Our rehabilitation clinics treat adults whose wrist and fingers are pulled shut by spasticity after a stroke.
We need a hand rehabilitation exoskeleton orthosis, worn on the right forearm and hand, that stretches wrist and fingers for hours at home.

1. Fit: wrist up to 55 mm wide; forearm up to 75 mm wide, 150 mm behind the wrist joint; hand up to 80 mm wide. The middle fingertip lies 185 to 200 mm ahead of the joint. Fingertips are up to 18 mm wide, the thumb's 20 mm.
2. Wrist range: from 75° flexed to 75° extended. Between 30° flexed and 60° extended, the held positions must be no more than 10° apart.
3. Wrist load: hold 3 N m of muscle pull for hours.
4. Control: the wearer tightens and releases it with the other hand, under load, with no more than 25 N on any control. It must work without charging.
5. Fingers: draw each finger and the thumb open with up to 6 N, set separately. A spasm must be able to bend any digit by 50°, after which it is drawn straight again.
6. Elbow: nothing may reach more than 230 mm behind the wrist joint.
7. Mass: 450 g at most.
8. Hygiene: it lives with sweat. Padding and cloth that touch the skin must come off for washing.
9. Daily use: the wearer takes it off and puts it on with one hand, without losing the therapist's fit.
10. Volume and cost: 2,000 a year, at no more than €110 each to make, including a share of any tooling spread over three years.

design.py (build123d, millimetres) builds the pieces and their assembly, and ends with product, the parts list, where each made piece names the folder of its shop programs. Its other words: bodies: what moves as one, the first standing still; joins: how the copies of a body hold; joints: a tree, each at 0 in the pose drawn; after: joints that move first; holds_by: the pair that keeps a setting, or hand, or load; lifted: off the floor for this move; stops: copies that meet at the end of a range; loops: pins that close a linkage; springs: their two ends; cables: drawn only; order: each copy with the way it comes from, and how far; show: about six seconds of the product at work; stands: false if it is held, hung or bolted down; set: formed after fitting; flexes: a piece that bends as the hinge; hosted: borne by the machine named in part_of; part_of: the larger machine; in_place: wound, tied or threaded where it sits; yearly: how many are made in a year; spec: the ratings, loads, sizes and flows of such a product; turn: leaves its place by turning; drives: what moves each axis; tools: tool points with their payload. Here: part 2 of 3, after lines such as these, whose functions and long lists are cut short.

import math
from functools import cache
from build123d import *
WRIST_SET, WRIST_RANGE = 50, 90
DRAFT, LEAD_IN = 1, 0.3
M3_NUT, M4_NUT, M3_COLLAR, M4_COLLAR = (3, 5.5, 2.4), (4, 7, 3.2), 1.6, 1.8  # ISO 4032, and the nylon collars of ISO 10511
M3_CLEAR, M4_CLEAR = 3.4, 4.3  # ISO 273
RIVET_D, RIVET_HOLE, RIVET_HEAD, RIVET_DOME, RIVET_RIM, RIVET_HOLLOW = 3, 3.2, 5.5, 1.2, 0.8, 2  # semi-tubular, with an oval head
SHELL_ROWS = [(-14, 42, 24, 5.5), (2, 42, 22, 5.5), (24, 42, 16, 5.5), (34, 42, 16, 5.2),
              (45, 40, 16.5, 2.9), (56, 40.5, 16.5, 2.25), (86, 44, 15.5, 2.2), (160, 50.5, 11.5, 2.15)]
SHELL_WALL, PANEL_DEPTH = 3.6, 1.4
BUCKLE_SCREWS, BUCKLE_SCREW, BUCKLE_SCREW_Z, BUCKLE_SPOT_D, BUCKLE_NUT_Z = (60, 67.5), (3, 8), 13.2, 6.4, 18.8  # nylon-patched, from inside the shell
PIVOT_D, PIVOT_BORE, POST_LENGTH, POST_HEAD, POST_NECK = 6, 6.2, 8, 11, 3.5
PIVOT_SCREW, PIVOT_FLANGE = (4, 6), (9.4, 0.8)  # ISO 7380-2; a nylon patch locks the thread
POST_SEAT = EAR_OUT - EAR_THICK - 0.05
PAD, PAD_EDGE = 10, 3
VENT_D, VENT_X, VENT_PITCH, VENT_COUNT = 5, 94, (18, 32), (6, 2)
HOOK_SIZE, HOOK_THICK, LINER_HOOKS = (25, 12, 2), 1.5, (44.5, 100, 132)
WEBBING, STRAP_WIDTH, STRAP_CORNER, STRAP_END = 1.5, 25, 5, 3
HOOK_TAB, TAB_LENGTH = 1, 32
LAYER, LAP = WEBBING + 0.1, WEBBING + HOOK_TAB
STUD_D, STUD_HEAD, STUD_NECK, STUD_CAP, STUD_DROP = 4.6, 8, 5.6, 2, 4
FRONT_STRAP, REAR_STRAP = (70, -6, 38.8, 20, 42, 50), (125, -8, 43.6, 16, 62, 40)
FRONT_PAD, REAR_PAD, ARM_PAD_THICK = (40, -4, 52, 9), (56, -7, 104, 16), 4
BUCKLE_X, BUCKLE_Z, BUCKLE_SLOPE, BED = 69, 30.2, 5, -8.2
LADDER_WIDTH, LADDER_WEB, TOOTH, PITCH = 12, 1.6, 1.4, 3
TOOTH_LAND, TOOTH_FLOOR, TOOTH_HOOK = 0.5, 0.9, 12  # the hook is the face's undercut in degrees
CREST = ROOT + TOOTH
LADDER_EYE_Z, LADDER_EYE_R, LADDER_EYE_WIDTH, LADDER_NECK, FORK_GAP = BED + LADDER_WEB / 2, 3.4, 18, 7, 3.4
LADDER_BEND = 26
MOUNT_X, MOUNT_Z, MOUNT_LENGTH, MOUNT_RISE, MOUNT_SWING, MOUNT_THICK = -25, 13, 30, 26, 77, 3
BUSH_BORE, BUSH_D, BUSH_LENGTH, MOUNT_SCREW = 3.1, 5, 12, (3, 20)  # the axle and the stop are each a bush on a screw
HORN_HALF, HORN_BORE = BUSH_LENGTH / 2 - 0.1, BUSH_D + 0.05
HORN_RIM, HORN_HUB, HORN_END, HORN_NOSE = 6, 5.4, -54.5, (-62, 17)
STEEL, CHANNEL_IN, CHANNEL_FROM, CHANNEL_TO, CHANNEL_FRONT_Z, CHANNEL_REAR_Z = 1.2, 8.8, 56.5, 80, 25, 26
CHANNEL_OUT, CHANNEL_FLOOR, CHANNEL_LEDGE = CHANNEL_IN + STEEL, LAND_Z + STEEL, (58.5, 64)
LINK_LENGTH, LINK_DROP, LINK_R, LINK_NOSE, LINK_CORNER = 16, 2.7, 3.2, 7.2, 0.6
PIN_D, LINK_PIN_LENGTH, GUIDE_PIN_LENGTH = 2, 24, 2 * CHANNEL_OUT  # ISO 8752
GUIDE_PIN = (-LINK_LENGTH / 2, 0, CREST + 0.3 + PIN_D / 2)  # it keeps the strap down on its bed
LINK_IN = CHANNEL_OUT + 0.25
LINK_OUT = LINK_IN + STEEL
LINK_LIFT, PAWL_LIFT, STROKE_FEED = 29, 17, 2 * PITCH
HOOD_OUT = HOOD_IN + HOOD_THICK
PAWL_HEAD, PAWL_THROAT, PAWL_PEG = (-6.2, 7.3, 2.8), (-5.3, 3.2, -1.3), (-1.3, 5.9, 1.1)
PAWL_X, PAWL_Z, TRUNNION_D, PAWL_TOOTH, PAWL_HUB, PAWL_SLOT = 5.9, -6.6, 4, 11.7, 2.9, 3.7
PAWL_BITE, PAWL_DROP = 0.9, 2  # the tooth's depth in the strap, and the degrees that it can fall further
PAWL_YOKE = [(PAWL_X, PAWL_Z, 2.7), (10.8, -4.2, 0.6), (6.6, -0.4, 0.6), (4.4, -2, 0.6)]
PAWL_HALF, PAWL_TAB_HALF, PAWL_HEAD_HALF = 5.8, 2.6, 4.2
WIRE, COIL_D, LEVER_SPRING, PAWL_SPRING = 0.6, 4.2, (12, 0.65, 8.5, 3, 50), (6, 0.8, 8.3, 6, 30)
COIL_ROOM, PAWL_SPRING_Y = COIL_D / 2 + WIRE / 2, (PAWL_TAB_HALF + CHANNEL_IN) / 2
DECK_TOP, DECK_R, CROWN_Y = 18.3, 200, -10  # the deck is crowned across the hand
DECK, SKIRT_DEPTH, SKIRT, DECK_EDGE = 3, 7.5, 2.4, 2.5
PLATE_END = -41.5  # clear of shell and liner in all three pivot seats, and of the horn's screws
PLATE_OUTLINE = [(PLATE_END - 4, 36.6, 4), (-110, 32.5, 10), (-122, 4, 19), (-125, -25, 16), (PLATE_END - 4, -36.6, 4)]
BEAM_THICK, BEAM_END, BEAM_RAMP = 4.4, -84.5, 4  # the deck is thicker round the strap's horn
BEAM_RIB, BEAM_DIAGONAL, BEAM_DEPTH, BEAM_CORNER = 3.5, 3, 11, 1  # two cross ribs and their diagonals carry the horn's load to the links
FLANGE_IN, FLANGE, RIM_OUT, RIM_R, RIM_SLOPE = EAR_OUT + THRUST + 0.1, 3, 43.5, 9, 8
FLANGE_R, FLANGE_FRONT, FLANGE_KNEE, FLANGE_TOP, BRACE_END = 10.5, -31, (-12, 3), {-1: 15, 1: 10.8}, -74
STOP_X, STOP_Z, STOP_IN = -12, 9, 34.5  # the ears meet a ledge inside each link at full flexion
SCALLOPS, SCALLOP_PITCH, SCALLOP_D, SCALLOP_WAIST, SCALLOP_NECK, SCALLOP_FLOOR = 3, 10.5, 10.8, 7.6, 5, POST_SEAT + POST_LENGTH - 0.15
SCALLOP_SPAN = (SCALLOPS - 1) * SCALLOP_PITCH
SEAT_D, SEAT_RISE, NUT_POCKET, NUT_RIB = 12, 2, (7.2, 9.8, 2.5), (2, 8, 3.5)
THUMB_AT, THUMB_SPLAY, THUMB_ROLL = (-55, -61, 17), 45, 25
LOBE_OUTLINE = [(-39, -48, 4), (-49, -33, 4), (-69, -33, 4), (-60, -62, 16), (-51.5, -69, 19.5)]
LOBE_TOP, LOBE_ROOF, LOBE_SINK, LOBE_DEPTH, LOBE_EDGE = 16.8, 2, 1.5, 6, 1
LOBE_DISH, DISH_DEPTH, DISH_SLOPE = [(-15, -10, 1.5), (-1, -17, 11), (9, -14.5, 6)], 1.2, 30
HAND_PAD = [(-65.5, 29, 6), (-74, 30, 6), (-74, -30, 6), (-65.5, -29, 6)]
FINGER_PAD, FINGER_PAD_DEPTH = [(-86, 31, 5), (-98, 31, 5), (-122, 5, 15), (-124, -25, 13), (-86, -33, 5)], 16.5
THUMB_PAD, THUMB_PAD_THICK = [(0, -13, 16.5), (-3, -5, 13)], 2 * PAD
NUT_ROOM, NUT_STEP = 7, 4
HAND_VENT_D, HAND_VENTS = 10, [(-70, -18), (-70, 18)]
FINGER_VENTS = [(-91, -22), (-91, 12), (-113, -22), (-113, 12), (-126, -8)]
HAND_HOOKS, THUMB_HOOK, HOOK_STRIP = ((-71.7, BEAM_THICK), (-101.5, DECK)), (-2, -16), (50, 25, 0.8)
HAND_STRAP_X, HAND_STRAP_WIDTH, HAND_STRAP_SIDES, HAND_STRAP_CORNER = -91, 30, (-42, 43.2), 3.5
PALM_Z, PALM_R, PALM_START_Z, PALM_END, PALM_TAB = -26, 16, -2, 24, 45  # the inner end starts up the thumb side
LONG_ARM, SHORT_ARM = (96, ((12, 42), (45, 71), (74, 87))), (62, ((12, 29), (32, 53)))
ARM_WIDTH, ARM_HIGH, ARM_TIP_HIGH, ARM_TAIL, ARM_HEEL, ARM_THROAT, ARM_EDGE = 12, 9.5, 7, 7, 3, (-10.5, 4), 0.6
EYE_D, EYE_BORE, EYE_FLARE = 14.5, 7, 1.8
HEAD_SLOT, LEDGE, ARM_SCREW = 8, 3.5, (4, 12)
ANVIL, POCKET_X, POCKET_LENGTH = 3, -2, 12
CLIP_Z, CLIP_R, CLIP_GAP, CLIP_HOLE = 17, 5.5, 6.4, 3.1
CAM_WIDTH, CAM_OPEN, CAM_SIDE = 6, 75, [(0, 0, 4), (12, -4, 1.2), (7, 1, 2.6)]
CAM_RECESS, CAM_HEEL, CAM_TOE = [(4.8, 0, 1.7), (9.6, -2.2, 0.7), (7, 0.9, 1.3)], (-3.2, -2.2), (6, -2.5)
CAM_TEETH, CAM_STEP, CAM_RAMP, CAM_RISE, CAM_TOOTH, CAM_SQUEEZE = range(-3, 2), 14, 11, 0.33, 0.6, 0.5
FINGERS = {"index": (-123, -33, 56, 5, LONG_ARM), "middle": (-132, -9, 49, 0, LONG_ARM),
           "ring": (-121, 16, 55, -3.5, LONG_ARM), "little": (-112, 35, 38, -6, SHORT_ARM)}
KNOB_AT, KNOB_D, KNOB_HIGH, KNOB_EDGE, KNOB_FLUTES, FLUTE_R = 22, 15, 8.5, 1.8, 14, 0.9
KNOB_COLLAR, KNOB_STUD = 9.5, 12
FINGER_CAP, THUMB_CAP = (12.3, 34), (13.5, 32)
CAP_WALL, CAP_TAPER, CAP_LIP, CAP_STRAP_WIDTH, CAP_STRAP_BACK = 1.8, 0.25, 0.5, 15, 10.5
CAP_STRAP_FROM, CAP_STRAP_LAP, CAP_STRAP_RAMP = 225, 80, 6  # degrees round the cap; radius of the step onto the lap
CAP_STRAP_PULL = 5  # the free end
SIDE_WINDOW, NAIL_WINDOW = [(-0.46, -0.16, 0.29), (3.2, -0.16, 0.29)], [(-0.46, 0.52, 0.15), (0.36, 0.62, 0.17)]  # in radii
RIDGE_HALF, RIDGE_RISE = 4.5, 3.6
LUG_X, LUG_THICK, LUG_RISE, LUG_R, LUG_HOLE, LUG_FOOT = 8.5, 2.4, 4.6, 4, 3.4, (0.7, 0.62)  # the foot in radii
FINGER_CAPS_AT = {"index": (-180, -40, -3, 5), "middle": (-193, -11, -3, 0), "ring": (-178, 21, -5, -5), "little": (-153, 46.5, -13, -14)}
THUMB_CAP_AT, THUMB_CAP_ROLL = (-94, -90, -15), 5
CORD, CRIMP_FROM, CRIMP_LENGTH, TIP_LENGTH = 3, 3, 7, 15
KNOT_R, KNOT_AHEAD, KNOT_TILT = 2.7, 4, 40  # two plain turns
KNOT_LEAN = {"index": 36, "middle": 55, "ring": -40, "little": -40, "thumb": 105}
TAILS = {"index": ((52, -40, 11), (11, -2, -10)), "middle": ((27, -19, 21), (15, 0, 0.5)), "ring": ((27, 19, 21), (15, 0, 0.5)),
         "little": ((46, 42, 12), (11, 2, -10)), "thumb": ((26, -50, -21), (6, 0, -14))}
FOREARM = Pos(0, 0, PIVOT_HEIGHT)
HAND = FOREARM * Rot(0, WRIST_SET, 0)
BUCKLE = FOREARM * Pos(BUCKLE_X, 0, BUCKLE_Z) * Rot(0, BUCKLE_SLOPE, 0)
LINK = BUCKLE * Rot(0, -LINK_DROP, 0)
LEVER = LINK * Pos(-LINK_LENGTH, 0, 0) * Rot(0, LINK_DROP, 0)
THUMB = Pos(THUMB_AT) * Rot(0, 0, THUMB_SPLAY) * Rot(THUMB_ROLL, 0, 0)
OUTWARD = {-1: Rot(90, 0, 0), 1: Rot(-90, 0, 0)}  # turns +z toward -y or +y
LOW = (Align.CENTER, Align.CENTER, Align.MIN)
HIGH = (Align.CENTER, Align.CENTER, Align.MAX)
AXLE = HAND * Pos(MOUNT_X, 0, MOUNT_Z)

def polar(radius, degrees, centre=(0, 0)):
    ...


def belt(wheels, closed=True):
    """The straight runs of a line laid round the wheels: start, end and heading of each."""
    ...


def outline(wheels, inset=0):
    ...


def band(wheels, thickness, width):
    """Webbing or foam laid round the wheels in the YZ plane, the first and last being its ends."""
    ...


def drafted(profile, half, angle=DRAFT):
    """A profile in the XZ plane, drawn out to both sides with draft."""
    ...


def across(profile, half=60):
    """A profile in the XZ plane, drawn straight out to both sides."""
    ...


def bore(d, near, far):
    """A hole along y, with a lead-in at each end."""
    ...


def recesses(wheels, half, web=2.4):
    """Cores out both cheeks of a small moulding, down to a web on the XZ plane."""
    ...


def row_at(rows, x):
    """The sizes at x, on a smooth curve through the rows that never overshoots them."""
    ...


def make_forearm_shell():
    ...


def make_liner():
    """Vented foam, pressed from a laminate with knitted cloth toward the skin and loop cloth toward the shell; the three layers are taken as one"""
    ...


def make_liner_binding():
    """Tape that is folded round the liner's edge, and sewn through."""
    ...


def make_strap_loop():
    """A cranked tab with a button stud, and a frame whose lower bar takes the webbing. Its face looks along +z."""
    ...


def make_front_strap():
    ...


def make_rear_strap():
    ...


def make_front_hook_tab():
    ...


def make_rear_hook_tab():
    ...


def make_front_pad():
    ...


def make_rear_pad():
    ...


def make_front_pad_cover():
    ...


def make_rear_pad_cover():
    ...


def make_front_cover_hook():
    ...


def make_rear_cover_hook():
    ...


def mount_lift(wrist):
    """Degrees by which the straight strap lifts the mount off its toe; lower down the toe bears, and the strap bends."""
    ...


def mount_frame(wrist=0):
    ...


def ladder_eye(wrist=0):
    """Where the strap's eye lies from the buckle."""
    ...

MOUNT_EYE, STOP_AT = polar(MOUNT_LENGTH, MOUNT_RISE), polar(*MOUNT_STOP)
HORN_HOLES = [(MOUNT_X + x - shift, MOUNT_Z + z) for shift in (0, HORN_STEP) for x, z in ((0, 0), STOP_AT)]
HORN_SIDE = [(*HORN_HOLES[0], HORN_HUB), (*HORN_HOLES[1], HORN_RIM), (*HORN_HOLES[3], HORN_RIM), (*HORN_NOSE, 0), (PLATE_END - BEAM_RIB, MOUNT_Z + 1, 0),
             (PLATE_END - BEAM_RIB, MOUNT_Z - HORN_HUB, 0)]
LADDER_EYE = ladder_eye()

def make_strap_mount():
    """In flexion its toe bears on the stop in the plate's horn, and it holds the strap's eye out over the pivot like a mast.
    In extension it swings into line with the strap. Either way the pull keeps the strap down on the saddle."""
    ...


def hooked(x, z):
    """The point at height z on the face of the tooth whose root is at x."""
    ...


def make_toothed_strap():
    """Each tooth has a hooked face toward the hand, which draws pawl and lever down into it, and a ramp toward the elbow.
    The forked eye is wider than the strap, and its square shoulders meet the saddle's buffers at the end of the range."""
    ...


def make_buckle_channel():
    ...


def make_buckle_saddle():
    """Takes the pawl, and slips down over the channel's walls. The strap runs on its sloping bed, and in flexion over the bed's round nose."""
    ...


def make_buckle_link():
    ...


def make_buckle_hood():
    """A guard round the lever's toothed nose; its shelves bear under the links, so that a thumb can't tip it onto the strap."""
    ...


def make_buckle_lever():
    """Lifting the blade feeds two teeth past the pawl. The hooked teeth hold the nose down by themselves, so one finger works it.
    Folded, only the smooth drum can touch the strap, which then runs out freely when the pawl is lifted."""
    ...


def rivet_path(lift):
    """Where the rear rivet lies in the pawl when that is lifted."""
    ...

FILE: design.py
def pawl_gap():
    """The strap's way between the pawl's cheeks; its roof rises to the front, which dips as the pawl lifts."""
    with BuildSketch() as side:
        Polygon((PAWL_X - 3, CREST + 1.3), (PAWL_X - 3, BED - 2), (PAWL_TOOTH, BED - 2), (PAWL_TOOTH, CREST + 0.3), (PAWL_TOOTH - PITCH, CREST + 0.3),
                (PAWL_X, CREST + 0.5), align=None)
    with BuildPart() as gap:
        with BuildSketch(Plane.XY.offset(CREST + 2)):
            with Locations((PAWL_X, 0)):
                Rectangle(30, LADDER_WIDTH + 0.4)
        extrude(amount=10, dir=(0, 0, -1), taper=-2 * DRAFT)
        add(across(side.sketch), mode=Mode.INTERSECT)
    return gap.part


def make_pawl():
    """A die casting, since it holds the whole stretch for hours. It rocks on trunnions beside the strap, level with the teeth,
    so that the tooth lifts along its own face and lets go under load. The rear rivet runs clear in a curved slot, whose ends stop its fall and its lift."""
    tip, base = CREST - PAWL_BITE, CREST + 0.3
    slack = math.degrees((PAWL_SLOT - RIVET_D) / 2 / math.hypot(PAWL_X, PAWL_Z))
    with BuildSketch() as tooth:
        Polygon((PAWL_TOOTH - PITCH, base), hooked(PAWL_TOOTH - TOOTH_LAND, tip), hooked(PAWL_TOOTH, tip), hooked(PAWL_TOOTH, base + 0.8),
                (PAWL_TOOTH - PITCH, base + 0.8), align=None)
    peg_x, peg_z, peg_r = PAWL_PEG
    tab = [(0, 0, PAWL_HUB), (PAWL_X - 1, CREST + 1.2, 0), (PAWL_X + 2, CREST + 3, 0), (*rivet_path(PAWL_LIFT), PAWL_HUB), (peg_x, peg_z, peg_r + 0.5),
           (*PAWL_HEAD[:2], PAWL_HEAD[2] - 0.3), PAWL_THROAT]
    with BuildPart() as pawl:
        add(drafted(outline(PAWL_YOKE), CHANNEL_IN - 0.2))
        with Locations(*[Pos(PAWL_X, 0, PAWL_Z) * turn for turn in OUTWARD.values()]):
            Cylinder(TRUNNION_D / 2, CHANNEL_OUT, align=LOW)
        add(pawl_gap(), mode=Mode.SUBTRACT)
        add(drafted(tooth.sketch, PAWL_HALF, DRAFT / 2))
        add(drafted(outline(tab), PAWL_TAB_HALF))
        # Head for the finger, and a peg for the spring
        with BuildSketch(Plane.XZ):
            with Locations(PAWL_HEAD[:2]):
                Circle(PAWL_HEAD[2])
        head = extrude(amount=PAWL_HEAD_HALF, taper=DRAFT)
        mirror(head, about=Plane.XZ)
        with Locations(Pos(peg_x, 0, peg_z) * OUTWARD[1]):
            Cylinder(peg_r, PAWL_HEAD_HALF, align=LOW)
        with BuildSketch(Plane.XZ):
            SlotArc(Edge.make_three_point_arc(*map(rivet_path, (slack - PAWL_DROP, PAWL_LIFT / 2, PAWL_LIFT - slack))), PAWL_SLOT)
        extrude(amount=CHANNEL_IN, both=True, mode=Mode.SUBTRACT)
    return pawl.part


def leg_heading(turn, centre, radius):
    """Of a spring's leg that leaves its coil anticlockwise (1) or clockwise (-1), and lies against a pin."""
    return belt([(0, 0, turn * COIL_D / 2), (*centre, -turn * (radius + WIRE / 2))], closed=False)[0][2]


def spring_coil(spring):
    """The long leg of each spring bears on the links' pin, the short one in the lever's window or on the pawl's peg."""
    pin, short = (LINK_DROP, 270) if spring == LEVER_SPRING else (180 + LINK_DROP, leg_heading(1, PAWL_PEG[:2], PAWL_PEG[2]))
    long = leg_heading(-1, polar(LINK_LENGTH / 2, pin), PIN_D / 2)
    turns, pitch, *_ = spring
    length = (turns + (short - long - 180) % 360 / 360) * pitch
    return Edge.make_helix(pitch, length, COIL_D / 2, center=(0, 0, -length / 2)).rotate(Axis.Z, long + 90)


def spring_legs(spring):
    """Root and run of each leg; both lie square to the coil's axis."""
    (*_, long_leg, short_leg, _), coil = spring, spring_coil(spring)
    return [(coil @ end, Vector((coil % end).X, (coil % end).Y).normalized() * length) for end, length in ((0, -long_leg), (1, short_leg))]


def torsion_spring(spring):
    """Coiled about z."""
    radius, legs = COIL_D / 2, spring_legs(spring)
    with BuildPart() as part:
        for start, leg in legs:
            with BuildSketch(Plane(start, z_dir=leg)):
                Circle(WIRE / 2)
            extrude(amount=leg.length)
        with BuildSketch():
            Circle(radius + WIRE / 2 + 0.01)
            Circle(radius - WIRE / 2 - 0.01, mode=Mode.SUBTRACT)
        extrude(amount=legs[1][0].Z + WIRE / 2 + 0.01, both=True)
    return part.part


def make_torsion_spring():
    return torsion_spring(LEVER_SPRING)


def make_pawl_spring():
    return torsion_spring(PAWL_SPRING)


# ---------------------------------------------------------------- hand

def under_lobe(depth):
    """All that lies more than depth under the thumb arm's seat."""
    with BuildPart() as part:
        with Locations(THUMB * Pos(0, 0, -depth)):
            Box(200, 200, 100, align=HIGH)
    return part.part


def on_deck(x, y, rise=0):
    """The frame that stands square on the crowned deck."""
    return Pos(x, CROWN_Y, DECK_TOP - DECK_R) * Rot(-math.degrees(math.asin((y - CROWN_Y) / DECK_R)), 0, 0) * Pos(0, 0, DECK_R + rise)


def under_deck(depth):
    """All that lies more than depth under the deck's top."""
    with BuildPart() as part:
        with Locations((0, CROWN_Y, DECK_TOP - DECK_R)):
            Cylinder(DECK_R - depth, 400, rotation=(0, 90, 0))
    return part.part


def tray(wheels, inset, top=20):
    """A drafted block on an outline."""
    with BuildPart() as part:
        with BuildSketch(Plane.XY.offset(-15)):
            add(outline(wheels, inset - 25 * math.tan(math.radians(DRAFT))))
        extrude(amount=top + 15, taper=DRAFT)
    return part.part


def beam():
    """A truss of ribs under the deck's rear edge, from link to link. On each side of the horn a V of diagonals takes the mount's twist."""
    length, window = PLATE_END - HORN_END + BEAM_RIB, FLANGE_IN - HORN_HALF - 0.5
    apex, reach = (length + BEAM_DIAGONAL) / 2 - BEAM_RIB, (window + BEAM_DIAGONAL) / 2
    with BuildSketch() as pockets:
        Rectangle(length - 2 * BEAM_RIB, window)
        for side in (-1, 1):
            SlotCenterPoint((0, side * reach / 2), (apex, 0), BEAM_DIAGONAL, mode=Mode.SUBTRACT)
        fillet(pockets.vertices(), BEAM_CORNER)
    with BuildPart() as ribs:
        with BuildSketch(Plane((PLATE_END - length / 2 - 0.1, 0, DECK_TOP))):
            Rectangle(length, 2 * FLANGE_IN + FLANGE)
            with GridLocations(0, FLANGE_IN + HORN_HALF - 0.3, 1, 2):
                add(pockets.sketch, mode=Mode.SUBTRACT)
        extrude(amount=DECK_TOP, dir=(0, 0, -1), taper=DRAFT / 2)
        add(under_deck(BEAM_DEPTH), mode=Mode.SUBTRACT)
    return ribs.part


@cache
def plate_room():
    """The hollow under deck and lobe, with the pockets of the arms' nuts."""
    with BuildPart() as lobe:
        add(tray(LOBE_OUTLINE, SKIRT, LOBE_TOP - LOBE_ROOF))
        add(under_lobe(LOBE_SINK + DECK), mode=Mode.INTERSECT)
        # Two ribs keep the knob's nut from turning
        with BuildSketch(Plane(THUMB).offset(1 - LOBE_SINK - DECK)):
            with GridLocations(NUT_POCKET[0] + NUT_RIB[0], 0, 2, 1):
                Rectangle(*NUT_RIB[:2])
        extrude(amount=NUT_RIB[2], dir=(0, 0, -1), mode=Mode.SUBTRACT)
    with BuildPart() as ceiling:
        with BuildSketch(Plane.XZ.offset(-CROWN_Y)):
            with Locations((0, DECK_TOP - DECK_R)):
                Polygon((0, 0), (0, DECK_R - BEAM_THICK), (BEAM_END, DECK_R - BEAM_THICK), (BEAM_END - BEAM_RAMP, DECK_R - DECK),
                        (-200, DECK_R - DECK), (-200, 0), align=None)
        revolve(axis=Axis((0, CROWN_Y, DECK_TOP - DECK_R), (1, 0, 0)))
    with BuildPart() as room:
        add(tray(PLATE_OUTLINE, SKIRT))
        add(ceiling.part, mode=Mode.INTERSECT)
        add(lobe.part)
        add(beam(), mode=Mode.SUBTRACT)
        for x, y, *_ in FINGERS.values():
            with BuildSketch(Plane(on_deck(x, y, SEAT_RISE - DECK))):
                RectangleRounded(*NUT_POCKET)
            extrude(amount=SKIRT_DEPTH + 4, dir=(0, 0, -1))
    return room.part


def skirt_z(side):
    return on_deck(0, side * (FLANGE_IN + FLANGE + 1.5), -SKIRT_DEPTH).position.Z


def link_outline(side, front=FLANGE_FRONT):
    """A link's side, cut off at this x; it tapers into the deck's skirt."""
    top, (knee_x, knee_r) = FLANGE_TOP[side], FLANGE_KNEE
    with BuildSketch() as sketch:
        add(outline([(0, 0, FLANGE_R), (knee_x, top - knee_r, knee_r), (BRACE_END, top, 0), (BRACE_END, skirt_z(side), 0), (-SCALLOP_SPAN, -0.3, RIM_R + 0.6)]))
        with Locations((front, 0)):
            Rectangle(100, 100, align=(Align.MIN, Align.CENTER), mode=Mode.INTERSECT)
    return sketch.sketch


def hinge_link(side):
    """A flange with a raised oval rim, a brace to the deck and a ledge for the ear."""
    lean, top, skirt = math.tan(math.radians(DRAFT / 2)), FLANGE_TOP[side], skirt_z(side)
    with BuildPart() as brace:
        with BuildSketch(Plane.YZ.offset(BRACE_END)):
            outside = [(lean * abs(z - skirt) - FLANGE_IN - FLANGE + 0.1, z) for z in (top, skirt, -FLANGE_R)]
            Polygon((-FLANGE_IN + 1, -FLANGE_R), (-FLANGE_IN + 1, top), *outside, align=None)
        extrude(amount=FLANGE_FRONT - BRACE_END + 1)
        add(across(link_outline(side, BRACE_END)), mode=Mode.INTERSECT)
    with BuildPart() as link:
        with BuildSketch(Plane.XZ.offset(FLANGE_IN - 1)):
            add(link_outline(side))
        extrude(amount=FLANGE + 1)
        add(brace.part)
        with BuildSketch(Plane.YZ):
            Polygon(*((lean * z - FLANGE_IN, z) for z in (20, -20)), (0, -20), (0, 20), align=None)
        extrude(amount=1 - BRACE_END, both=True, mode=Mode.SUBTRACT)
        with BuildSketch(Plane.YZ.offset(STOP_X)):
            Polygon((-FLANGE_IN - 1, STOP_Z), (-STOP_IN, STOP_Z), (-STOP_IN, min(FLANGE_TOP.values())), (0.3 - FLANGE_IN, top), (-FLANGE_IN - 1, top), align=None)
        extrude(amount=PLATE_END - STOP_X - SKIRT + 0.3)
        with BuildSketch(Plane.XZ.offset(FLANGE_IN + FLANGE)):
            with Locations((-SCALLOP_SPAN / 2, 0)):
                SlotCenterToCenter(SCALLOP_SPAN, 2 * RIM_R)
        extrude(amount=RIM_OUT - FLANGE_IN - FLANGE, taper=RIM_SLOPE)
        if side > 0:
            mirror(about=Plane.XZ, mode=Mode.REPLACE)
    return link.part


def horn():
    """The lug for the strap's mount, drafted both ways from the axle's height."""
    with BuildPart() as lug:
        with BuildSketch(Plane.YZ):
            side = [(HORN_HALF - abs(z) * math.tan(math.radians(DRAFT / 2)), MOUNT_Z + z) for z in (-20, 0, 20)]
            Polygon(*side, *((-y, z) for y, z in side[::-1]), align=None)
        extrude(amount=BEAM_END)
        add(across(outline(HORN_SIDE)), mode=Mode.INTERSECT)
    return lug.part


def horn_slot():
    """The strap mount's slot, which the core forms from below."""
    top = MOUNT_Z + STOP_AT[1] + HORN_RIM + 1
    with BuildPart() as slot:
        with BuildSketch(Plane.XY.offset(top)):
            with Locations((HORN_END / 2, 0)):
                RectangleRounded(-HORN_END, MOUNT_THICK + 0.2, 0.8)
        extrude(amount=top, dir=(0, 0, -1), taper=-DRAFT / 2)
    return slot.part


def scallops():
    """Three seats for the pivot in each link, which set the distance from wrist to hand."""
    centres = [(-k * SCALLOP_PITCH, 0) for k in range(SCALLOPS)]
    with BuildPart() as part:
        for start, d, neck in ((FLANGE_IN - 0.5, PIVOT_BORE, SCALLOP_NECK), (SCALLOP_FLOOR, SCALLOP_D, SCALLOP_WAIST)):
            with BuildSketch(Plane.XZ.offset(start)):
                with Locations(*centres):
                    Circle(d / 2)
                with Locations((-SCALLOP_SPAN / 2, 0)):
                    Rectangle(SCALLOP_SPAN, neck)
            extrude(amount=RIM_OUT - start)
        mirror(about=Plane.XZ)
    return part.part


def hook_strip(play=0):
    """The hook tape that lies sunk in the deck, under the hand strap."""
    length, width, thick = HOOK_STRIP
    with BuildPart() as strip:
        with Locations((HAND_STRAP_X, CROWN_Y, DECK_TOP)):
            Box(width + 2 * play, length + 2 * play, 10)
        add(under_deck(thick), mode=Mode.SUBTRACT)
        add(under_deck(-play), mode=Mode.INTERSECT)
    return strip.part


@cache
def plate_skin():
    """Deck and thumb lobe before they are hollowed."""
    with BuildPart() as lobe:
        add(tray(LOBE_OUTLINE, 0, LOBE_TOP))
        add(under_lobe(LOBE_SINK), mode=Mode.INTERSECT)
        fillet(lobe.edges().filter_by(GeomType.LINE, reverse=True).filter_by(lambda e: e.center().Z > -2 and e.center().Y < -50), LOBE_EDGE)
        with BuildPart(mode=Mode.SUBTRACT):
            add(under_lobe(LOBE_SINK + LOBE_DEPTH))
            split(bisect_by=Plane.XY.offset(LOBE_TOP - SKIRT_DEPTH), keep=Keep.BOTTOM)
        # Dish in the lobe's face, and the thumb arm's seat
        with BuildSketch(Plane(THUMB).offset(-LOBE_SINK)):
            add(outline(LOBE_DISH))
        extrude(amount=DISH_DEPTH, dir=-Plane(THUMB).z_dir, taper=DISH_SLOPE, mode=Mode.SUBTRACT)
        with Locations(THUMB):
            Cone(SEAT_D / 2 + 2.4, SEAT_D / 2, 4.5, align=HIGH)
    with BuildPart() as skin:
        add(tray(PLATE_OUTLINE, 0))
        add(under_deck(0), mode=Mode.INTERSECT)
        fillet(skin.faces().sort_by(Axis.Z)[-1].edges(), DECK_EDGE)
        add(under_deck(SKIRT_DEPTH), mode=Mode.SUBTRACT)
        add(lobe.part)
        # Seats of the finger arms, which leave room for the hand strap
        with Locations(*[on_deck(x, y, SEAT_RISE) for x, y, *_ in FINGERS.values()]):
            Cone(SEAT_D / 2 + 0.4, SEAT_D / 2 - 0.6, 4, align=HIGH)
        add(hook_strip(0.3), mode=Mode.SUBTRACT)
    return skin.part


def clamp_seats():
    return [*(on_deck(x, y, SEAT_RISE) for x, y, *_ in FINGERS.values()), THUMB]


def plate_moulding():
    with BuildPart() as plate:
        add(plate_skin())
        add(plate_room(), mode=Mode.SUBTRACT)
        add([hinge_link(side) for side in (-1, 1)])
        add(beam() & under_deck(DECK))
        add(scallops(), mode=Mode.SUBTRACT)
        add(horn())
        add(horn_slot(), mode=Mode.SUBTRACT)
    return plate.part


def make_hand_plate():
    with BuildPart() as plate:
        add(plate_moulding())
        with Locations(*clamp_seats()):
            CounterSinkHole(M4_CLEAR / 2, M4_CLEAR / 2 + LEAD_IN, 2 * DECK, 90)
        with Locations(*[Pos(x, HORN_HALF, z) * OUTWARD[1] for x, z in HORN_HOLES]):
            CounterSinkHole(HORN_BORE / 2, HORN_BORE / 2 + LEAD_IN, BUSH_LENGTH, 90)
    return plate.part


def make_hand_pad():
    with BuildPart() as pad:
        with BuildSketch():
            add(outline(HAND_PAD))
            with Locations(*HAND_VENTS):
                Circle(HAND_VENT_D / 2, mode=Mode.SUBTRACT)
        extrude(amount=PAD)
    return pad.part


def make_finger_pad():
    """A pressed cushion that follows the deck's crown and stands 9 mm below the skirt."""
    with BuildPart() as pad:
        with BuildSketch(Plane.XY.offset(DECK_TOP)):
            add(outline(FINGER_PAD))
        extrude(amount=-30, taper=DRAFT)
        add(under_deck(DECK + HOOK_THICK), mode=Mode.INTERSECT)
        add(under_deck(FINGER_PAD_DEPTH), mode=Mode.SUBTRACT)
        fillet(pad.faces().sort_by(Axis.Z)[0].edges(), PAD_EDGE)
        with Locations(*FINGER_VENTS):
            Cone(VENT_D / 2 + 0.4, VENT_D / 2 - 0.4, 2 * DECK_TOP, mode=Mode.SUBTRACT)
    return pad.part


def make_thumb_pad():
    """A pressed block, rounded toward the skin, with a step under the knob's nut."""
    with BuildPart() as pad:
        with BuildSketch():
            add(outline(THUMB_PAD))
        extrude(amount=-THUMB_PAD_THICK, taper=DRAFT)
        fillet(pad.faces().sort_by(Axis.Z)[0].edges(), PAD_EDGE)
        with Locations((0, -NUT_ROOM)):
            Box(60, 20, NUT_STEP, align=(Align.CENTER, Align.MIN, Align.MAX), mode=Mode.SUBTRACT)
    return pad.part


def hand_strap_wheels():
    """Round the palm, over the deck, whose hook strip holds it, and round the palm again, where its hook tab grips."""
    (near, far), r = HAND_STRAP_SIDES, HAND_STRAP_CORNER
    corners = [(y, on_deck(0, y).position.Z + WEBBING / 2 - r + 0.02, r) for y in (far - r, near + r)]
    thumb_side = (near + PALM_R, PALM_Z - LAP + PALM_R)
    return [(near + LAP, PALM_START_Z, 0), (*thumb_side, PALM_R - LAP), (far - PALM_R, PALM_Z + PALM_R, PALM_R), corners[0],
            (CROWN_Y, DECK_TOP - DECK_R, DECK_R + WEBBING / 2), corners[1], (*thumb_side, PALM_R), (PALM_END, PALM_Z - LAP, 0)]


def make_hand_strap():
    return band(hand_strap_wheels(), WEBBING, HAND_STRAP_WIDTH)


def hand_tab_wheels():
    return [(y, PALM_Z - LAP / 2, 0) for y in (PALM_END - PALM_TAB, PALM_END)]


def make_hand_hook_tab():
    return band(hand_tab_wheels(), HOOK_TAB, HAND_STRAP_WIDTH)


def arm_pocket():
    """Cores out the arm under the cam's anvil."""
    with BuildPart() as pocket:
        with BuildSketch():
            with Locations((POCKET_X, 0)):
                RectangleRounded(POCKET_LENGTH, CLIP_GAP, 1)
        extrude(amount=ARM_HIGH - ANVIL, taper=DRAFT)
    return pocket.part


def arm_windows(sizes):
    with BuildPart() as windows:
        with BuildSketch():
            for near, far in sizes[1]:
                with Locations((-(near + far) / 2, 0)):
                    SlotOverall(far - near, M4_CLEAR + 0.1)
        extrude(amount=LEDGE, taper=DRAFT)
    return windows.part


def arm(sizes):
    """A slotted bar with the cord's eye at its tip and the cheeks of the clip at its rear."""
    reach, windows = sizes
    tip, (throat_x, throat_r) = -reach - EYE_D / 2, ARM_THROAT
    with BuildPart() as bar:
        with BuildSketch():
            with Locations(((ARM_TAIL - reach) / 2, 0)):
                RectangleRounded(ARM_TAIL + reach, ARM_WIDTH, 1)
            with Locations((-reach, 0)):
                Circle(EYE_D / 2)
        extrude(amount=CLIP_Z + CLIP_R + 1, taper=DRAFT / 2)
        add(across(outline([(tip - 1, -1, 0), (ARM_TAIL - ARM_HEEL - 1, -1, 0), (ARM_TAIL + 1, ARM_HEEL + 1, 0), (0, CLIP_Z, CLIP_R),
                            (throat_x, ARM_HIGH + throat_r, -throat_r), (tip - 1, ARM_TIP_HIGH, 0)])), mode=Mode.INTERSECT)
        top = bar.faces().filter_by(lambda f: f.normal_at().Z > 0.2)
        fillet([e for f in top for e in f.edges() if abs(e.center().Y) > 2 or e.center().X < -reach], ARM_EDGE)
        # Gap between the cheeks; its floor is the cam's anvil
        with BuildSketch(Plane.XY.offset(CLIP_Z + CLIP_R + 1)):
            Rectangle(30, CLIP_GAP + 0.25)
        extrude(amount=CLIP_Z + CLIP_R + 1 - ARM_HIGH, dir=(0, 0, -1), taper=DRAFT / 2, mode=Mode.SUBTRACT)
        add(arm_pocket(), mode=Mode.SUBTRACT)
        # Trough for the screw's head, and the windows in its floor
        first, last = windows[0][0] - 2, windows[-1][1] + 2
        with BuildSketch(Plane.XY.offset(LEDGE)):
            with Locations((-(first + last) / 2, 0)):
                SlotOverall(last - first, HEAD_SLOT)
        extrude(amount=ARM_HIGH, taper=-DRAFT / 2, mode=Mode.SUBTRACT)
        add(arm_windows(sizes), mode=Mode.SUBTRACT)
        # Eye, flared to both sides for the cord
        with BuildSketch(Plane.XZ.shift_origin((-reach, 0, 0))):
            with BuildLine():
                flare = ThreePointArc((EYE_BORE / 2 + EYE_FLARE, -1), (EYE_BORE / 2, ARM_TIP_HIGH / 2), (EYE_BORE / 2 + EYE_FLARE, ARM_TIP_HIGH + 1))
                Polyline(flare @ 1, (0, ARM_TIP_HIGH + 1), (0, -1), flare @ 0)
            make_face()
        revolve(axis=Axis((-reach, 0, 0), (0, 0, 1)), mode=Mode.SUBTRACT)
        with Locations((0, 0, CLIP_Z)):
            add(bore(CLIP_HOLE, -ARM_WIDTH / 2, ARM_WIDTH / 2), mode=Mode.SUBTRACT)
    return bar.part


def make_long_arm():
    return arm(LONG_ARM)


def make_short_arm():
    return arm(SHORT_ARM)


def make_clip_cam():
    """Its teeth grow toward the rear, so that the cord's pull draws it tighter; lifting the tab frees the cord."""
    grip = CLIP_Z - ARM_HIGH - CORD * (1 - CAM_SQUEEZE)
    teeth = [polar(grip + CAM_RISE * k - sink, 270 + CAM_STEP * k + lag) for k in CAM_TEETH for sink, lag in ((0, 0), (CAM_TOOTH, CAM_RAMP))]
    with BuildPart() as cam:
        with BuildSketch(Plane.XZ):
            add(outline(CAM_SIDE))
            Polygon((0, 0), CAM_HEEL, *teeth, CAM_TOE, align=None)
        extrude(amount=CAM_WIDTH / 2, both=True)
        add(recesses(CAM_RECESS, CAM_WIDTH / 2), mode=Mode.SUBTRACT)
        add(bore(RIVET_HOLE, -CAM_WIDTH / 2, CAM_WIDTH / 2), mode=Mode.SUBTRACT)
    return cam.part


def cap_strap_x(sizes):
    return sizes[1] - CAP_STRAP_BACK

def cap_room(sizes):
    radius, length = sizes
    inside = radius - CAP_WALL
    with BuildPart() as room:
        with BuildSketch():
            with BuildLine():
                dome = CenterArc((0, 0), inside - CAP_TAPER, 90, 90)
                mouth = inside + CAP_TAPER + CAP_LIP
                Polyline(dome @ 1, (length + 6, 0), (length + 6, mouth + 0.2), (length, mouth), (length - 2 * CAP_LIP, inside + CAP_TAPER), dome @ 0)
            make_face()
        revolve(axis=Axis.X)
    return room.part


def cap_skin(sizes):
    """A thimble with a ridge on its back, under which the strap passes, and a lug for the cord."""
    radius, length = sizes
    strap = cap_strap_x(sizes)
    with BuildPart() as skin:
        with BuildSketch():
            with BuildLine():
                dome = CenterArc((0, 0), radius, 90, 90)
                Polyline(dome @ 1, (length, 0), (length, radius), dome @ 0)
            make_face()
        revolve(axis=Axis.X)
        # Side windows, open at the mouth so that the strap can close the cap on the finger, and windows beside the nail
        with BuildSketch(Plane.XZ.offset(2)):
            for window in (SIDE_WINDOW, NAIL_WINDOW):
                add(outline([[radius * size for size in wheel] for wheel in window]))
        windows = extrude(amount=radius, taper=-DRAFT, mode=Mode.SUBTRACT)
        mirror(windows, about=Plane.XZ, mode=Mode.SUBTRACT)
        # Ridge, with a tunnel for the strap
        foot, top = radius - 1.5, radius + RIDGE_RISE
        under, gap = radius + WEBBING + 0.3, CAP_STRAP_WIDTH / 2 + 0.4
        with BuildSketch(mode=Mode.PRIVATE) as ridge:
            Polygon((LUG_X + 1, foot), (strap - gap, foot), (strap - gap, under), (strap + gap, under), (strap + gap, foot), (length - 0.3, foot),
                    (length + 1, top), (strap - gap - 1, top), (LUG_X + 1, under), align=None)
        add(drafted(ridge.sketch, RIDGE_HALF))
        # Lug for the cord
        with BuildPart():
            with BuildSketch(Plane.YZ.offset(LUG_X)):
                add(outline([(0, radius + LUG_RISE, LUG_R), *((side * radius * LUG_FOOT[0], radius * LUG_FOOT[1], 0) for side in (-1, 1))]))
                with Locations((0, radius + LUG_RISE)):
                    Circle(LUG_HOLE / 2, mode=Mode.SUBTRACT)
            extrude(amount=LUG_THICK)
            with BuildSketch():
                lean = radius * math.tan(math.radians(DRAFT))
                Polygon((LUG_X, 0), (LUG_X + LUG_THICK, 0), (LUG_X + LUG_THICK - lean, radius), (LUG_X + lean, radius), align=None)
                mirror(about=Plane.XZ)
            extrude(amount=2 * radius, mode=Mode.INTERSECT)
    return skin.part


def cap(sizes):
    with BuildPart() as thimble:
        add(cap_skin(sizes))
        add(cap_room(sizes), mode=Mode.SUBTRACT)
    return thimble.part


def make_finger_cap():
    return cap(FINGER_CAP)


def make_thumb_cap():
    return cap(THUMB_CAP)


def cap_strap_wheels(sizes):
    """Back-to-back tape, loop inside and hook outside: once round the cap, and it grips itself underneath."""
    r = sizes[0] + WEBBING / 2 + 0.05
    ramp = polar(r + LAYER - CAP_STRAP_RAMP + 0.05, CAP_STRAP_FROM)
    return [(*polar(math.hypot(r, 2), CAP_STRAP_FROM), 0), (0, 0, r), (*ramp, CAP_STRAP_RAMP), (0, 0, r + LAYER),
            (*polar(math.hypot(r + LAYER, CAP_STRAP_PULL), CAP_STRAP_FROM + CAP_STRAP_LAP), 0)]


def make_finger_cap_strap():
    return band(cap_strap_wheels(FINGER_CAP), WEBBING, CAP_STRAP_WIDTH)


def make_thumb_cap_strap():
    return band(cap_strap_wheels(THUMB_CAP), WEBBING, CAP_STRAP_WIDTH)


# ---------------------------------------------------------------- bought parts

def turned(points):
    with BuildPart() as part:
        with BuildSketch(Plane.XZ):
            Polygon(*points, align=None)
        revolve(axis=Axis.Z)
    return part.part


def button_screw(d, length, flange=None):
    """ISO 7380; part 2 has a flange of this diameter and thickness."""
    head, high, key = 1.9 * d, 0.55 * d, {3: 2, 4: 2.5}[d]
    with BuildPart() as screw:
        with BuildSketch(Plane.XZ):
            with BuildLine():
                dome = RadiusArc((head / 2, 0.08 * d), (0.39 * d, high), -0.9 * d)
                Polyline(dome @ 1, (0, high), (0, -length), (0.39 * d, -length), (d / 2, 0.12 * d - length), (d / 2, 0), (head / 2, 0), dome @ 0)
            make_face()
        revolve(axis=Axis.Z)
        if flange:
            Cylinder(flange[0] / 2, flange[1], align=LOW)
        with BuildSketch(Plane.XY.offset(high)):
            RegularPolygon(key / 2, 6, major_radius=False)
        extrude(amount=-0.6 * high, mode=Mode.SUBTRACT)
    return screw.part


def nut(d, across_flats, high, collar=0):
    with BuildPart() as part:
        with BuildSketch():
            RegularPolygon(across_flats / 2, 6, major_radius=False)
        extrude(amount=high)
        if collar:
            Cylinder(across_flats / 2 - 0.2, high + collar, align=LOW)
        Hole(d / 2)
    return part.part


def washer(inside, outside, thickness):
    return turned([(inside / 2, 0), (outside / 2, 0), (outside / 2, thickness), (inside / 2, thickness)])


def spring_pin(d, length):
    """A slotted spring pin, as it sits in its holes; free it is 0.3 more across."""
    r, wall = d / 2, d / 5
    with BuildPart() as pin:
        add(turned([(r - wall, 0), (r - wall / 2, 0), (r, wall), (r, length - wall), (r - wall / 2, length), (r - wall, length)]))
        Box(d, 0.2, length, align=(Align.MAX, Align.CENTER, Align.MIN), mode=Mode.SUBTRACT)
    return pin.part


def make_binding_post():
    """The wrist's axle: a smooth head toward the skin, a square neck that the ear keeps from turning, and a barrel tapped M4."""
    r, head, tip = PIVOT_D / 2, POST_HEAD / 2, 2 * LEAD_IN
    with BuildPart() as post:
        add(turned([(0, -1.5), (head - 2, -1.3), (head, -0.4), (head, 0), (r, 0), (r, POST_LENGTH - tip), (r - tip / 2, POST_LENGTH), (0, POST_LENGTH)]))
        with BuildSketch():
            RectangleRounded(PIVOT_D, PIVOT_D, LEAD_IN)
        neck = extrude(amount=POST_NECK, mode=Mode.PRIVATE)
        add(neck & Cone(r + POST_NECK, r, POST_NECK, align=LOW, mode=Mode.PRIVATE))
        with Locations((0, 0, POST_LENGTH)):
            Hole(PIVOT_SCREW[0] / 2, POST_LENGTH - 0.5)
    return post.part


def hollow_rivet(grip):
    """A semi-tubular rivet, as set: the head at z = 0, the rolled end at -grip."""
    r, head, hollow = RIVET_D / 2, RIVET_HEAD / 2, RIVET_HOLLOW / 2
    with BuildPart() as rivet:
        with BuildSketch(Plane.XZ):
            with BuildLine():
                dome = RadiusArc((head, 0.2), (0, RIVET_DOME), -RIVET_HEAD * 0.75)
                rim = ThreePointArc((hollow, -grip), ((head + hollow) / 2, -grip - RIVET_RIM), (head, -grip))
                Polyline(dome @ 1, (0, 2 - grip), (hollow, 1.5 - grip), rim @ 0)
                Polyline(rim @ 1, (r, -grip), (r, 0), (head, 0), dome @ 0)
            make_face()
        revolve(axis=Axis.Z)
    return rivet.part


def make_knob():
    """Fluted knob with an M4 stud; its collar bears on the ledge in the thumb arm."""
    with BuildPart() as knob:
        with Locations((0, 0, KNOB_COLLAR)):
            Cylinder(KNOB_D / 2, KNOB_HIGH, align=LOW)
        fillet(knob.edges().sort_by(Axis.Z)[-1], KNOB_EDGE)
        with Locations((0, 0, KNOB_COLLAR)):
            with PolarLocations(KNOB_D / 2 + 0.2, KNOB_FLUTES):
                Cylinder(FLUTE_R, KNOB_HIGH, align=LOW, mode=Mode.SUBTRACT)
        Cylinder(HEAD_SLOT / 2 - 0.2, KNOB_COLLAR, align=LOW)
        Cylinder(M4_NUT[0] / 2, KNOB_STUD, align=HIGH)
    return knob.part


def make_hook_patch():
    """Self-adhesive hook tape and the loop tape that it holds, as one layer"""
    with BuildPart() as patch:
        with BuildSketch():
            RectangleRounded(*HOOK_SIZE)
        extrude(amount=-HOOK_THICK)
    return patch.part


def make_hook_strip():
    return hook_strip()


def make_knot():
    """The cord's stopper knot of two turns, and its tail along +z."""
    with BuildPart() as knot:
        with BuildSketch(Plane.XZ):
            with Locations((KNOT_R, -1.1), (KNOT_R - 0.3, 1.1)):
                Circle(CORD / 2)
            with Locations((0, -2)):
                Rectangle(KNOT_R - 0.4, 4, align=Align.MIN)
                Rectangle(CORD / 2 - 0.2, CRIMP_FROM + CRIMP_LENGTH + 1.5, align=Align.MIN)
        revolve(axis=Axis.Z)
    return knot.part


def make_crimp():
    return washer(CORD - 0.4, CORD + 0.4, CRIMP_LENGTH)


def make_cord_tip():
    """A bell; the cord enters at the origin and is knotted inside."""
    return turned([(CORD / 2, 0), (2.6, 0), (4.4, TIP_LENGTH - 1), (4, TIP_LENGTH), (3, TIP_LENGTH), (2.2, 5), (CORD / 2, 4)])


# ---------------------------------------------------------------- places

def at(frame, x=0, y=0, z=0):
    return [round(v, 3) for v in (frame * Pos(x, y, z)).position]


def way(frame, x=0, y=0, z=0):
    return [round(v, 5) for v in ((frame * Pos(x, y, z)).position - frame.position).normalized()]


def strap_frame(strap):
    x, z, _, slant, *_ = strap
    return FOREARM * Pos(x, 0, z - STUD_DROP) * Rot(0, slant, 0)


def cover_hook_frame(strap, pad):
    length, shift, _, hook = pad
    return strap_frame(strap) * Pos(shift - (length - hook) / 2, 0, 0)


def hook_under_crown(x):
    crown = [row_at(SHELL_ROWS, x + step)[1] - SHELL_WALL for step in (-10, 10)]
    return FOREARM * Pos(x, 0, sum(crown) / 2 - 0.2) * Rot(0, math.degrees(math.atan2(crown[0] - crown[1], 20)), 0)


STRAPS = (FRONT_STRAP, REAR_STRAP)
LOOPS = [strap_frame(s) * Rot(0, 0, turn) * Pos(0, -s[2], 0) * Rot(90, 0, 0) for s in STRAPS for turn in (0, 180)]
SPRINGS = [LEVER * OUTWARD[-1], BUCKLE * Pos(0, PAWL_SPRING_Y, 0) * OUTWARD[-1]]
SCREWS = {name: HAND * on_deck(x, y, SEAT_RISE) * Rot(0, 0, spread) for name, (x, y, _, spread, *_) in FINGERS.items()} | {"thumb": HAND * THUMB}
SCREW_AT = {name: f[2] for name, f in FINGERS.items()} | {"thumb": KNOB_AT}
ARM_SIZES = {name: f[4] for name, f in FINGERS.items()} | {"thumb": SHORT_ARM}
DIGITS = list(SCREWS)
ARMS = {name: SCREWS[name] * Pos(SCREW_AT[name], 0, 0) for name in DIGITS}
CAPS = {name: HAND * Pos(x, y, z) * Rot(0, 0, splay) for name, (x, y, z, splay) in FINGER_CAPS_AT.items()}
CAPS["thumb"] = HAND * Pos(THUMB_CAP_AT) * Rot(0, 0, THUMB_SPLAY) * Rot(THUMB_CAP_ROLL, 0, 0)
CAP_SIZES = {name: FINGER_CAP for name in FINGERS} | {"thumb": THUMB_CAP}
LUGS = {name: CAPS[name] * Pos(LUG_X, 0, CAP_SIZES[name][0] + LUG_RISE) for name in DIGITS}
KNOTS = {name: LUGS[name] * Pos(-KNOT_AHEAD, 0, 0) * Rot(KNOT_LEAN[name], 0, 0) * Rot(0, -KNOT_TILT, 0) for name in DIGITS}
HOOKS = [*(hook_under_crown(x) for x in LINER_HOOKS), *(HAND * on_deck(x, 0, -wall - 0.05) for x, wall in HAND_HOOKS),
         HAND * THUMB * Pos(*THUMB_HOOK, -LOBE_SINK - DECK)]
PADS = HAND * on_deck(0, 0, -BEAM_THICK - HOOK_THICK - PAD)
HORN_PINS = [AXLE, AXLE * Pos(STOP_AT[0], 0, STOP_AT[1])]
MOUNT, EYE = mount_frame(), BUCKLE * Pos(LADDER_EYE.X, 0, LADDER_EYE_Z)
TIPS = {name: FOREARM * Plane(start, z_dir=heading).location for name, (start, heading) in TAILS.items()}

if __name__ == "__main__":
    loop, link, hook, front_tab, rear_tab = make_strap_loop(), make_buckle_link(), make_hook_patch(), make_front_hook_tab(), make_rear_hook_tab()
    long_arm, short_arm, cam, clip_rivet = make_long_arm(), make_short_arm(), make_clip_cam(), hollow_rivet(ARM_WIDTH)
    finger_cap, finger_cap_strap = make_finger_cap(), make_finger_cap_strap()
    knot, crimp, cord_tip = make_knot(), make_crimp(), make_cord_tip()
    post, pivot_screw = make_binding_post(), button_screw(*PIVOT_SCREW, PIVOT_FLANGE)
    buckle_screw, buckle_nut = button_screw(*BUCKLE_SCREW), nut(*M3_NUT)
    bush, mount_screw, mount_nut = washer(BUSH_BORE, BUSH_D, BUSH_LENGTH), button_screw(*MOUNT_SCREW), nut(*M3_NUT, M3_COLLAR)
    arm_screw, arm_nut = button_screw(*ARM_SCREW), nut(*M4_NUT, M4_COLLAR)
    assembly = Compound(children=[
        FOREARM * make_forearm_shell(),  # Forearm shell-1
        FOREARM * make_liner(),  # Liner-1
        FOREARM * make_liner_binding(),  # Liner binding-1
        *[place * hook for place in HOOKS],  # Hook patch
        *[place * loop for place in LOOPS],  # Strap loop
        strap_frame(FRONT_STRAP) * make_front_strap(),  # Front strap-1
        strap_frame(REAR_STRAP) * make_rear_strap(),  # Rear strap-1
        *[strap_frame(FRONT_STRAP) * Rot(0, 0, turn) * front_tab for turn in (0, 180)],  # Front hook tab
        *[strap_frame(REAR_STRAP) * Rot(0, 0, turn) * rear_tab for turn in (0, 180)],  # Rear hook tab
        strap_frame(FRONT_STRAP) * Pos(FRONT_PAD[1], 0, 0) * make_front_pad(),  # Front pad-1
        strap_frame(REAR_STRAP) * Pos(REAR_PAD[1], 0, 0) * make_rear_pad(),  # Rear pad-1
        strap_frame(FRONT_STRAP) * make_front_pad_cover(),  # Front pad cover-1
        strap_frame(REAR_STRAP) * make_rear_pad_cover(),  # Rear pad cover-1
        cover_hook_frame(FRONT_STRAP, FRONT_PAD) * make_front_cover_hook(),  # Front cover hook-1
        cover_hook_frame(REAR_STRAP, REAR_PAD) * make_rear_cover_hook(),  # Rear cover hook-1
        FOREARM * make_buckle_channel(),  # Buckle channel-1
        FOREARM * make_buckle_saddle(),  # Buckle saddle-1
        *[FOREARM * Pos(x, 0, BUCKLE_SCREW_Z) * Rot(180, 0, 0) * buckle_screw for x in BUCKLE_SCREWS],  # Buckle screw
        *[FOREARM * Pos(x, 0, BUCKLE_NUT_Z) * Rot(0, 0, 30) * buckle_nut for x in BUCKLE_SCREWS],  # Buckle nut
        BUCKLE * Pos(GUIDE_PIN) * Pos(0, GUIDE_PIN_LENGTH / 2, 0) * OUTWARD[-1] * Rot(0, 0, -90) * spring_pin(PIN_D, GUIDE_PIN_LENGTH),  # Guide pin-1
        BUCKLE * make_pawl(),  # Pawl-1
        BUCKLE * Pos(0, LINK_OUT + 0.1, 0) * OUTWARD[1] * hollow_rivet(2 * LINK_OUT + 0.2),  # Pawl rivet-1
        *[LINK * Pos(0, y, 0) * OUTWARD[-1] * link for y in (-LINK_IN, LINK_OUT)],  # Buckle link
        LINK * Pos(-LINK_LENGTH / 2, LINK_PIN_LENGTH / 2, 0) * OUTWARD[-1] * spring_pin(PIN_D, LINK_PIN_LENGTH),  # Link pin-1
        LINK * Pos(-LINK_LENGTH, 0, 0) * make_buckle_hood(),  # Buckle hood-1
        LEVER * Pos(0, HOOD_OUT, 0) * OUTWARD[1] * hollow_rivet(2 * HOOD_OUT),  # Lever rivet-1
        LEVER * make_buckle_lever(),  # Buckle lever-1
        SPRINGS[0] * make_torsion_spring(),  # Torsion spring-1
        SPRINGS[1] * make_pawl_spring(),  # Pawl spring-1
        BUCKLE * make_toothed_strap(),  # Toothed strap-1
        EYE * Pos(0, -LADDER_EYE_WIDTH / 2, 0) * OUTWARD[-1] * hollow_rivet(LADDER_EYE_WIDTH),  # Eye rivet-1
        MOUNT * Pos(0, MOUNT_THICK / 2, 0) * OUTWARD[-1] * make_strap_mount(),  # Strap mount-1
        *[place * Pos(0, BUSH_LENGTH / 2, 0) * OUTWARD[-1] * bush for place in HORN_PINS],  # Mount bush
        HAND * make_hand_plate(),  # Hand plate-1
        *[FOREARM * OUTWARD[side] * Pos(0, 0, POST_SEAT) * post for side in (-1, 1)],  # Binding post
        *[FOREARM * OUTWARD[side] * Pos(0, 0, POST_SEAT + POST_LENGTH) * pivot_screw for side in (-1, 1)],  # Pivot screw
        *[place * Pos(0, BUSH_LENGTH / 2, 0) * OUTWARD[1] * mount_screw for place in HORN_PINS],  # Mount screw
        *[place * Pos(0, -BUSH_LENGTH / 2, 0) * OUTWARD[-1] * mount_nut for place in HORN_PINS],  # Mount nut
        PADS * make_hand_pad(),  # Hand pad-1
        HAND * make_finger_pad(),  # Finger pad-1
        HAND * THUMB * Pos(0, 0, -LOBE_SINK - DECK - HOOK_THICK) * make_thumb_pad(),  # Thumb pad-1
        HAND * make_hook_strip(),  # Hook strip-1
        HAND * Pos(HAND_STRAP_X, 0, 0) * make_hand_strap(),  # Hand strap-1
        HAND * Pos(HAND_STRAP_X, 0, 0) * make_hand_hook_tab(),  # Hand hook tab-1
        *[ARMS[name] * long_arm for name in DIGITS[:3]],  # Long arm
        *[ARMS[name] * short_arm for name in DIGITS[3:]],  # Short arm
        *[SCREWS[name] * Pos(0, 0, LEDGE) * arm_screw for name in FINGERS],  # Arm screw
        SCREWS["thumb"] * Pos(0, 0, LEDGE) * make_knob(),  # Knob-1
        *[HAND * on_deck(x, y, SEAT_RISE - DECK) * Rot(180, 0, 30) * arm_nut for x, y, *_ in FINGERS.values()],  # Arm nut
        SCREWS["thumb"] * Pos(0, 0, -LOBE_SINK - DECK - M4_NUT[2]) * Rot(0, 0, 30) * nut(*M4_NUT),  # Knob nut-1
        *[ARMS[name] * Pos(0, 0, CLIP_Z) * cam for name in DIGITS],  # Clip cam
        *[ARMS[name] * Pos(0, -ARM_WIDTH / 2, CLIP_Z) * OUTWARD[-1] * clip_rivet for name in DIGITS],  # Clip rivet
        *[CAPS[name] * finger_cap for name in FINGERS],  # Finger cap
        CAPS["thumb"] * make_thumb_cap(),  # Thumb cap-1
        *[CAPS[name] * Pos(cap_strap_x(FINGER_CAP), 0, 0) * finger_cap_strap for name in FINGERS],  # Finger cap strap
        CAPS["thumb"] * Pos(cap_strap_x(THUMB_CAP), 0, 0) * make_thumb_cap_strap(),  # Thumb cap strap-1
        *[KNOTS[name] * knot for name in DIGITS],  # Cord knot
        *[KNOTS[name] * Pos(0, 0, CRIMP_FROM) * crimp for name in DIGITS],  # Cord crimp
        *[TIPS[name] * cord_tip for name in DIGITS],  # Cord tip
    ])

# ---------------------------------------------------------------- product

ARM_COPY = dict(zip(DIGITS, ("Long arm-1", "Long arm-2", "Long arm-3", "Short arm-1", "Short arm-2")))
CLAMP_COPY = dict(zip(DIGITS, (*(f"Arm screw-{k}" for k in range(1, 5)), "Knob-1")))
NUT_COPY = dict(zip(DIGITS, (*(f"Arm nut-{k}" for k in range(1, 5)), "Knob nut-1")))
CAP_COPY = dict(zip(DIGITS, (*(f"Finger cap-{k}" for k in range(1, 5)), "Thumb cap-1")))
CAP_STRAP_COPY = dict(zip(DIGITS, (*(f"Finger cap strap-{k}" for k in range(1, 5)), "Thumb cap strap-1")))
NUMBER = {name: k + 1 for k, name in enumerate(DIGITS)}
CLIPS = [f"{name} clip" for name in DIGITS]
BLACK, CLOTH, FOAM = "#26282d plastic", "#17171c fabric", "#1e1f23 foam"
Y_AXIS, LIFT_AXIS = [0, 1, 0], [0, -1, 0]
FLEXED, EXTENDED = -WRIST_RANGE - WRIST_SET, WRIST_RANGE - WRIST_SET
ON_TOE, SWUNG_OVER = (round(lift - mount_lift(0), 2) for lift in (0, MOUNT_SWING))
DOWN, NEAR, FAR = (0, 0, -1), (0, -1, 0), (0, 1, 0)


def copies(name, *numbers):
    return [f"{name}-{k}" for k in numbers]


def made(name, material, finish, **more):
    return {name: {"folder": name.lower().replace(" ", "_"), "material": material, "finish": finish, **more}}


def arm_travel(name):
    near, far = next(w for w in ARM_SIZES[name][1] if w[0] < SCREW_AT[name] < w[1])
    return [round(end - SCREW_AT[name], 2) for end in (near + M4_CLEAR / 2, far - M4_CLEAR / 2)]


def strap_travel(wrist):
    """How far the strap has run toward the elbow at this angle of the wrist."""
    eye = ladder_eye(wrist)
    return round(eye.X + math.sqrt((LADDER_BEND - LADDER_EYE.X) ** 2 - (eye.Z - LADDER_EYE_Z) ** 2) - LADDER_BEND, 1)


def pose_after(strokes):
    wrist = min(range(FLEXED, EXTENDED + 1), key=lambda angle: abs(strap_travel(angle) - strokes * STROKE_FEED))
    return {"wrist": wrist, "mount": round(mount_lift(wrist) - mount_lift(0), 1)}


def spring_ends(frame, spring, first, second):
    tips = [start + leg for start, leg in spring_legs(spring)]
    return {"from": [first, at(frame, *tips[0])], "to": [second, at(frame, *tips[1])]}


def cord(name):
    """From the cap's lug through the arm's eye, along the arm, under the cam and out to its tip."""
    frame, body, reach = ARMS[name], f"{name} arm", ARM_SIZES[name][0]
    route = [[f"{name} cap", at(LUGS[name], -3), way(LUGS[name], 1)], [f"{name} cap", at(LUGS[name], LUG_THICK), way(LUGS[name], 1)],
             [body, at(frame, -reach, 0, ARM_TIP_HIGH / 2), way(frame, 1, 0, 2)],
             [body, at(frame, 14 - reach, 0, ARM_HIGH + 1), way(frame, 1)]]
    if name == "thumb":
        route.append([body, at(frame, -KNOB_AT, -5.5, ARM_HIGH + 1.3), way(frame, 1)])
    route += [[body, at(frame, -4, 0, ARM_HIGH + CORD / 2), way(frame, 1)], [body, at(frame, ARM_TAIL, 0, ARM_HIGH + CORD / 2 - 0.5), way(frame, 1, 0, -0.2)],
              ["forearm", at(TIPS[name], 0, 0, 3), way(TIPS[name], 0, 0, 1)]]
    return {"d": CORD, "finish": "#1b1b20 rubber", "through": route}


def put(*names, frame=FOREARM, come=(0, 0, 1), travel=40):
    return {"put": list(names), "from": way(frame, *come), "travel": travel}


def threaded(*names):
    return {"put": list(names), "in_place": "threaded"}


product = {
    "name": "Wrist and finger stretching orthosis",
    "yearly": 2000,
    "stands": False,
    "part_of": "wearer's forearm and hand",
    "drives": [],  # unpowered: the wearer pumps the lever, and elastic cords open the fingers
    "tools": [{"on": "Finger cap-2", "at": at(CAPS["middle"], -FINGER_CAP[0]), "payload_kg": 0}],  # it carries nothing: the load is the wearer's muscle tone
    "spec": {
        "grams": 355,
        "loads": [{"joint": "wrist", "newton_metres": 3}, {"joint": "lever", "newtons": 25},
                  *[{"on": ARM_COPY[name], "newtons": 6, "way": way(ARMS[name], 0, 0, -1), "at": at(ARMS[name], -ARM_SIZES[name][0], 0, ARM_TIP_HIGH)}
                    for name in DIGITS]],
    },
    "pieces": {
        **made("Forearm shell", "PC-ABS", BLACK), **made("Liner", "foam", CLOTH), **made("Strap loop", "acetal (POM)", BLACK),
        **made("Front strap", "fabric", CLOTH), **made("Rear strap", "fabric", CLOTH), **made("Front pad", "foam", CLOTH), **made("Rear pad", "foam", CLOTH),
        **made("Front hook tab", "fabric", CLOTH), **made("Rear hook tab", "fabric", CLOTH), **made("Hand hook tab", "fabric", CLOTH),
        **made("Front pad cover", "fabric", CLOTH), **made("Rear pad cover", "fabric", CLOTH),
        **made("Front cover hook", "fabric", CLOTH), **made("Rear cover hook", "fabric", CLOTH),
        **made("Buckle channel", "stainless steel 304", "blackened steel"), **made("Buckle saddle", "PA6-GF30", BLACK),
        **made("Buckle link", "stainless steel 304", "blackened steel"), **made("Buckle hood", "acetal (POM)", BLACK),
        **made("Buckle lever", "zinc", "chrome"), **made("Pawl", "zinc", "#26282d paint"),
        **made("Torsion spring", "stainless spring steel 301", "stainless steel"), **made("Pawl spring", "stainless spring steel 301", "stainless steel"),
        **made("Toothed strap", "PA6", BLACK, flexible=True), **made("Strap mount", "stainless steel 304", "blackened steel"),
        **made("Hand plate", "PA6-GF30", BLACK), **made("Hand pad", "foam", FOAM), **made("Finger pad", "foam", FOAM), **made("Thumb pad", "foam", FOAM),
        **made("Hand strap", "fabric", CLOTH), **made("Long arm", "PA6-GF30", BLACK), **made("Short arm", "PA6-GF30", BLACK),
        **made("Clip cam", "acetal (POM)", BLACK), **made("Finger cap", "PP", BLACK), **made("Thumb cap", "PP", BLACK),
        **made("Finger cap strap", "fabric", CLOTH), **made("Thumb cap strap", "fabric", CLOTH),
        "Hook patch": {"bought": "self-adhesive hook-and-loop pair 25 x 12", "material": "fabric", "finish": CLOTH, "grams": 0.2},
        "Hook strip": {"bought": "self-adhesive hook tape 25 x 50", "material": "fabric", "finish": CLOTH, "grams": 0.5},
        "Liner binding": {"bought": "knitted binding tape 20 mm", "material": "fabric", "finish": CLOTH, "grams": 2.5},
        "Buckle screw": {"bought": "ISO7380 M3x8", "finish": "stainless steel"}, "Buckle nut": {"bought": "ISO4032 M3", "finish": "stainless steel"},
        "Pawl rivet": {"bought": "oval-head semi-tubular rivet 3 x 25", "material": "stainless steel 304", "finish": "stainless steel", "grams": 1.5, "set": True},
        "Lever rivet": {"bought": "oval-head semi-tubular rivet 3 x 30", "material": "stainless steel 304", "finish": "stainless steel", "grams": 1.8, "set": True},
        "Eye rivet": {"bought": "oval-head semi-tubular rivet 3 x 20", "material": "stainless steel 304", "finish": "stainless steel", "grams": 1.2, "set": True},
        "Mount bush": {"bought": "spacer sleeve 3.1 x 5 x 12", "material": "brass C360", "finish": "brass", "grams": 1.2},
        "Link pin": {"bought": "slotted spring pin ISO 8752 2 x 24", "material": "stainless spring steel 301", "finish": "blackened steel", "grams": 0.35},
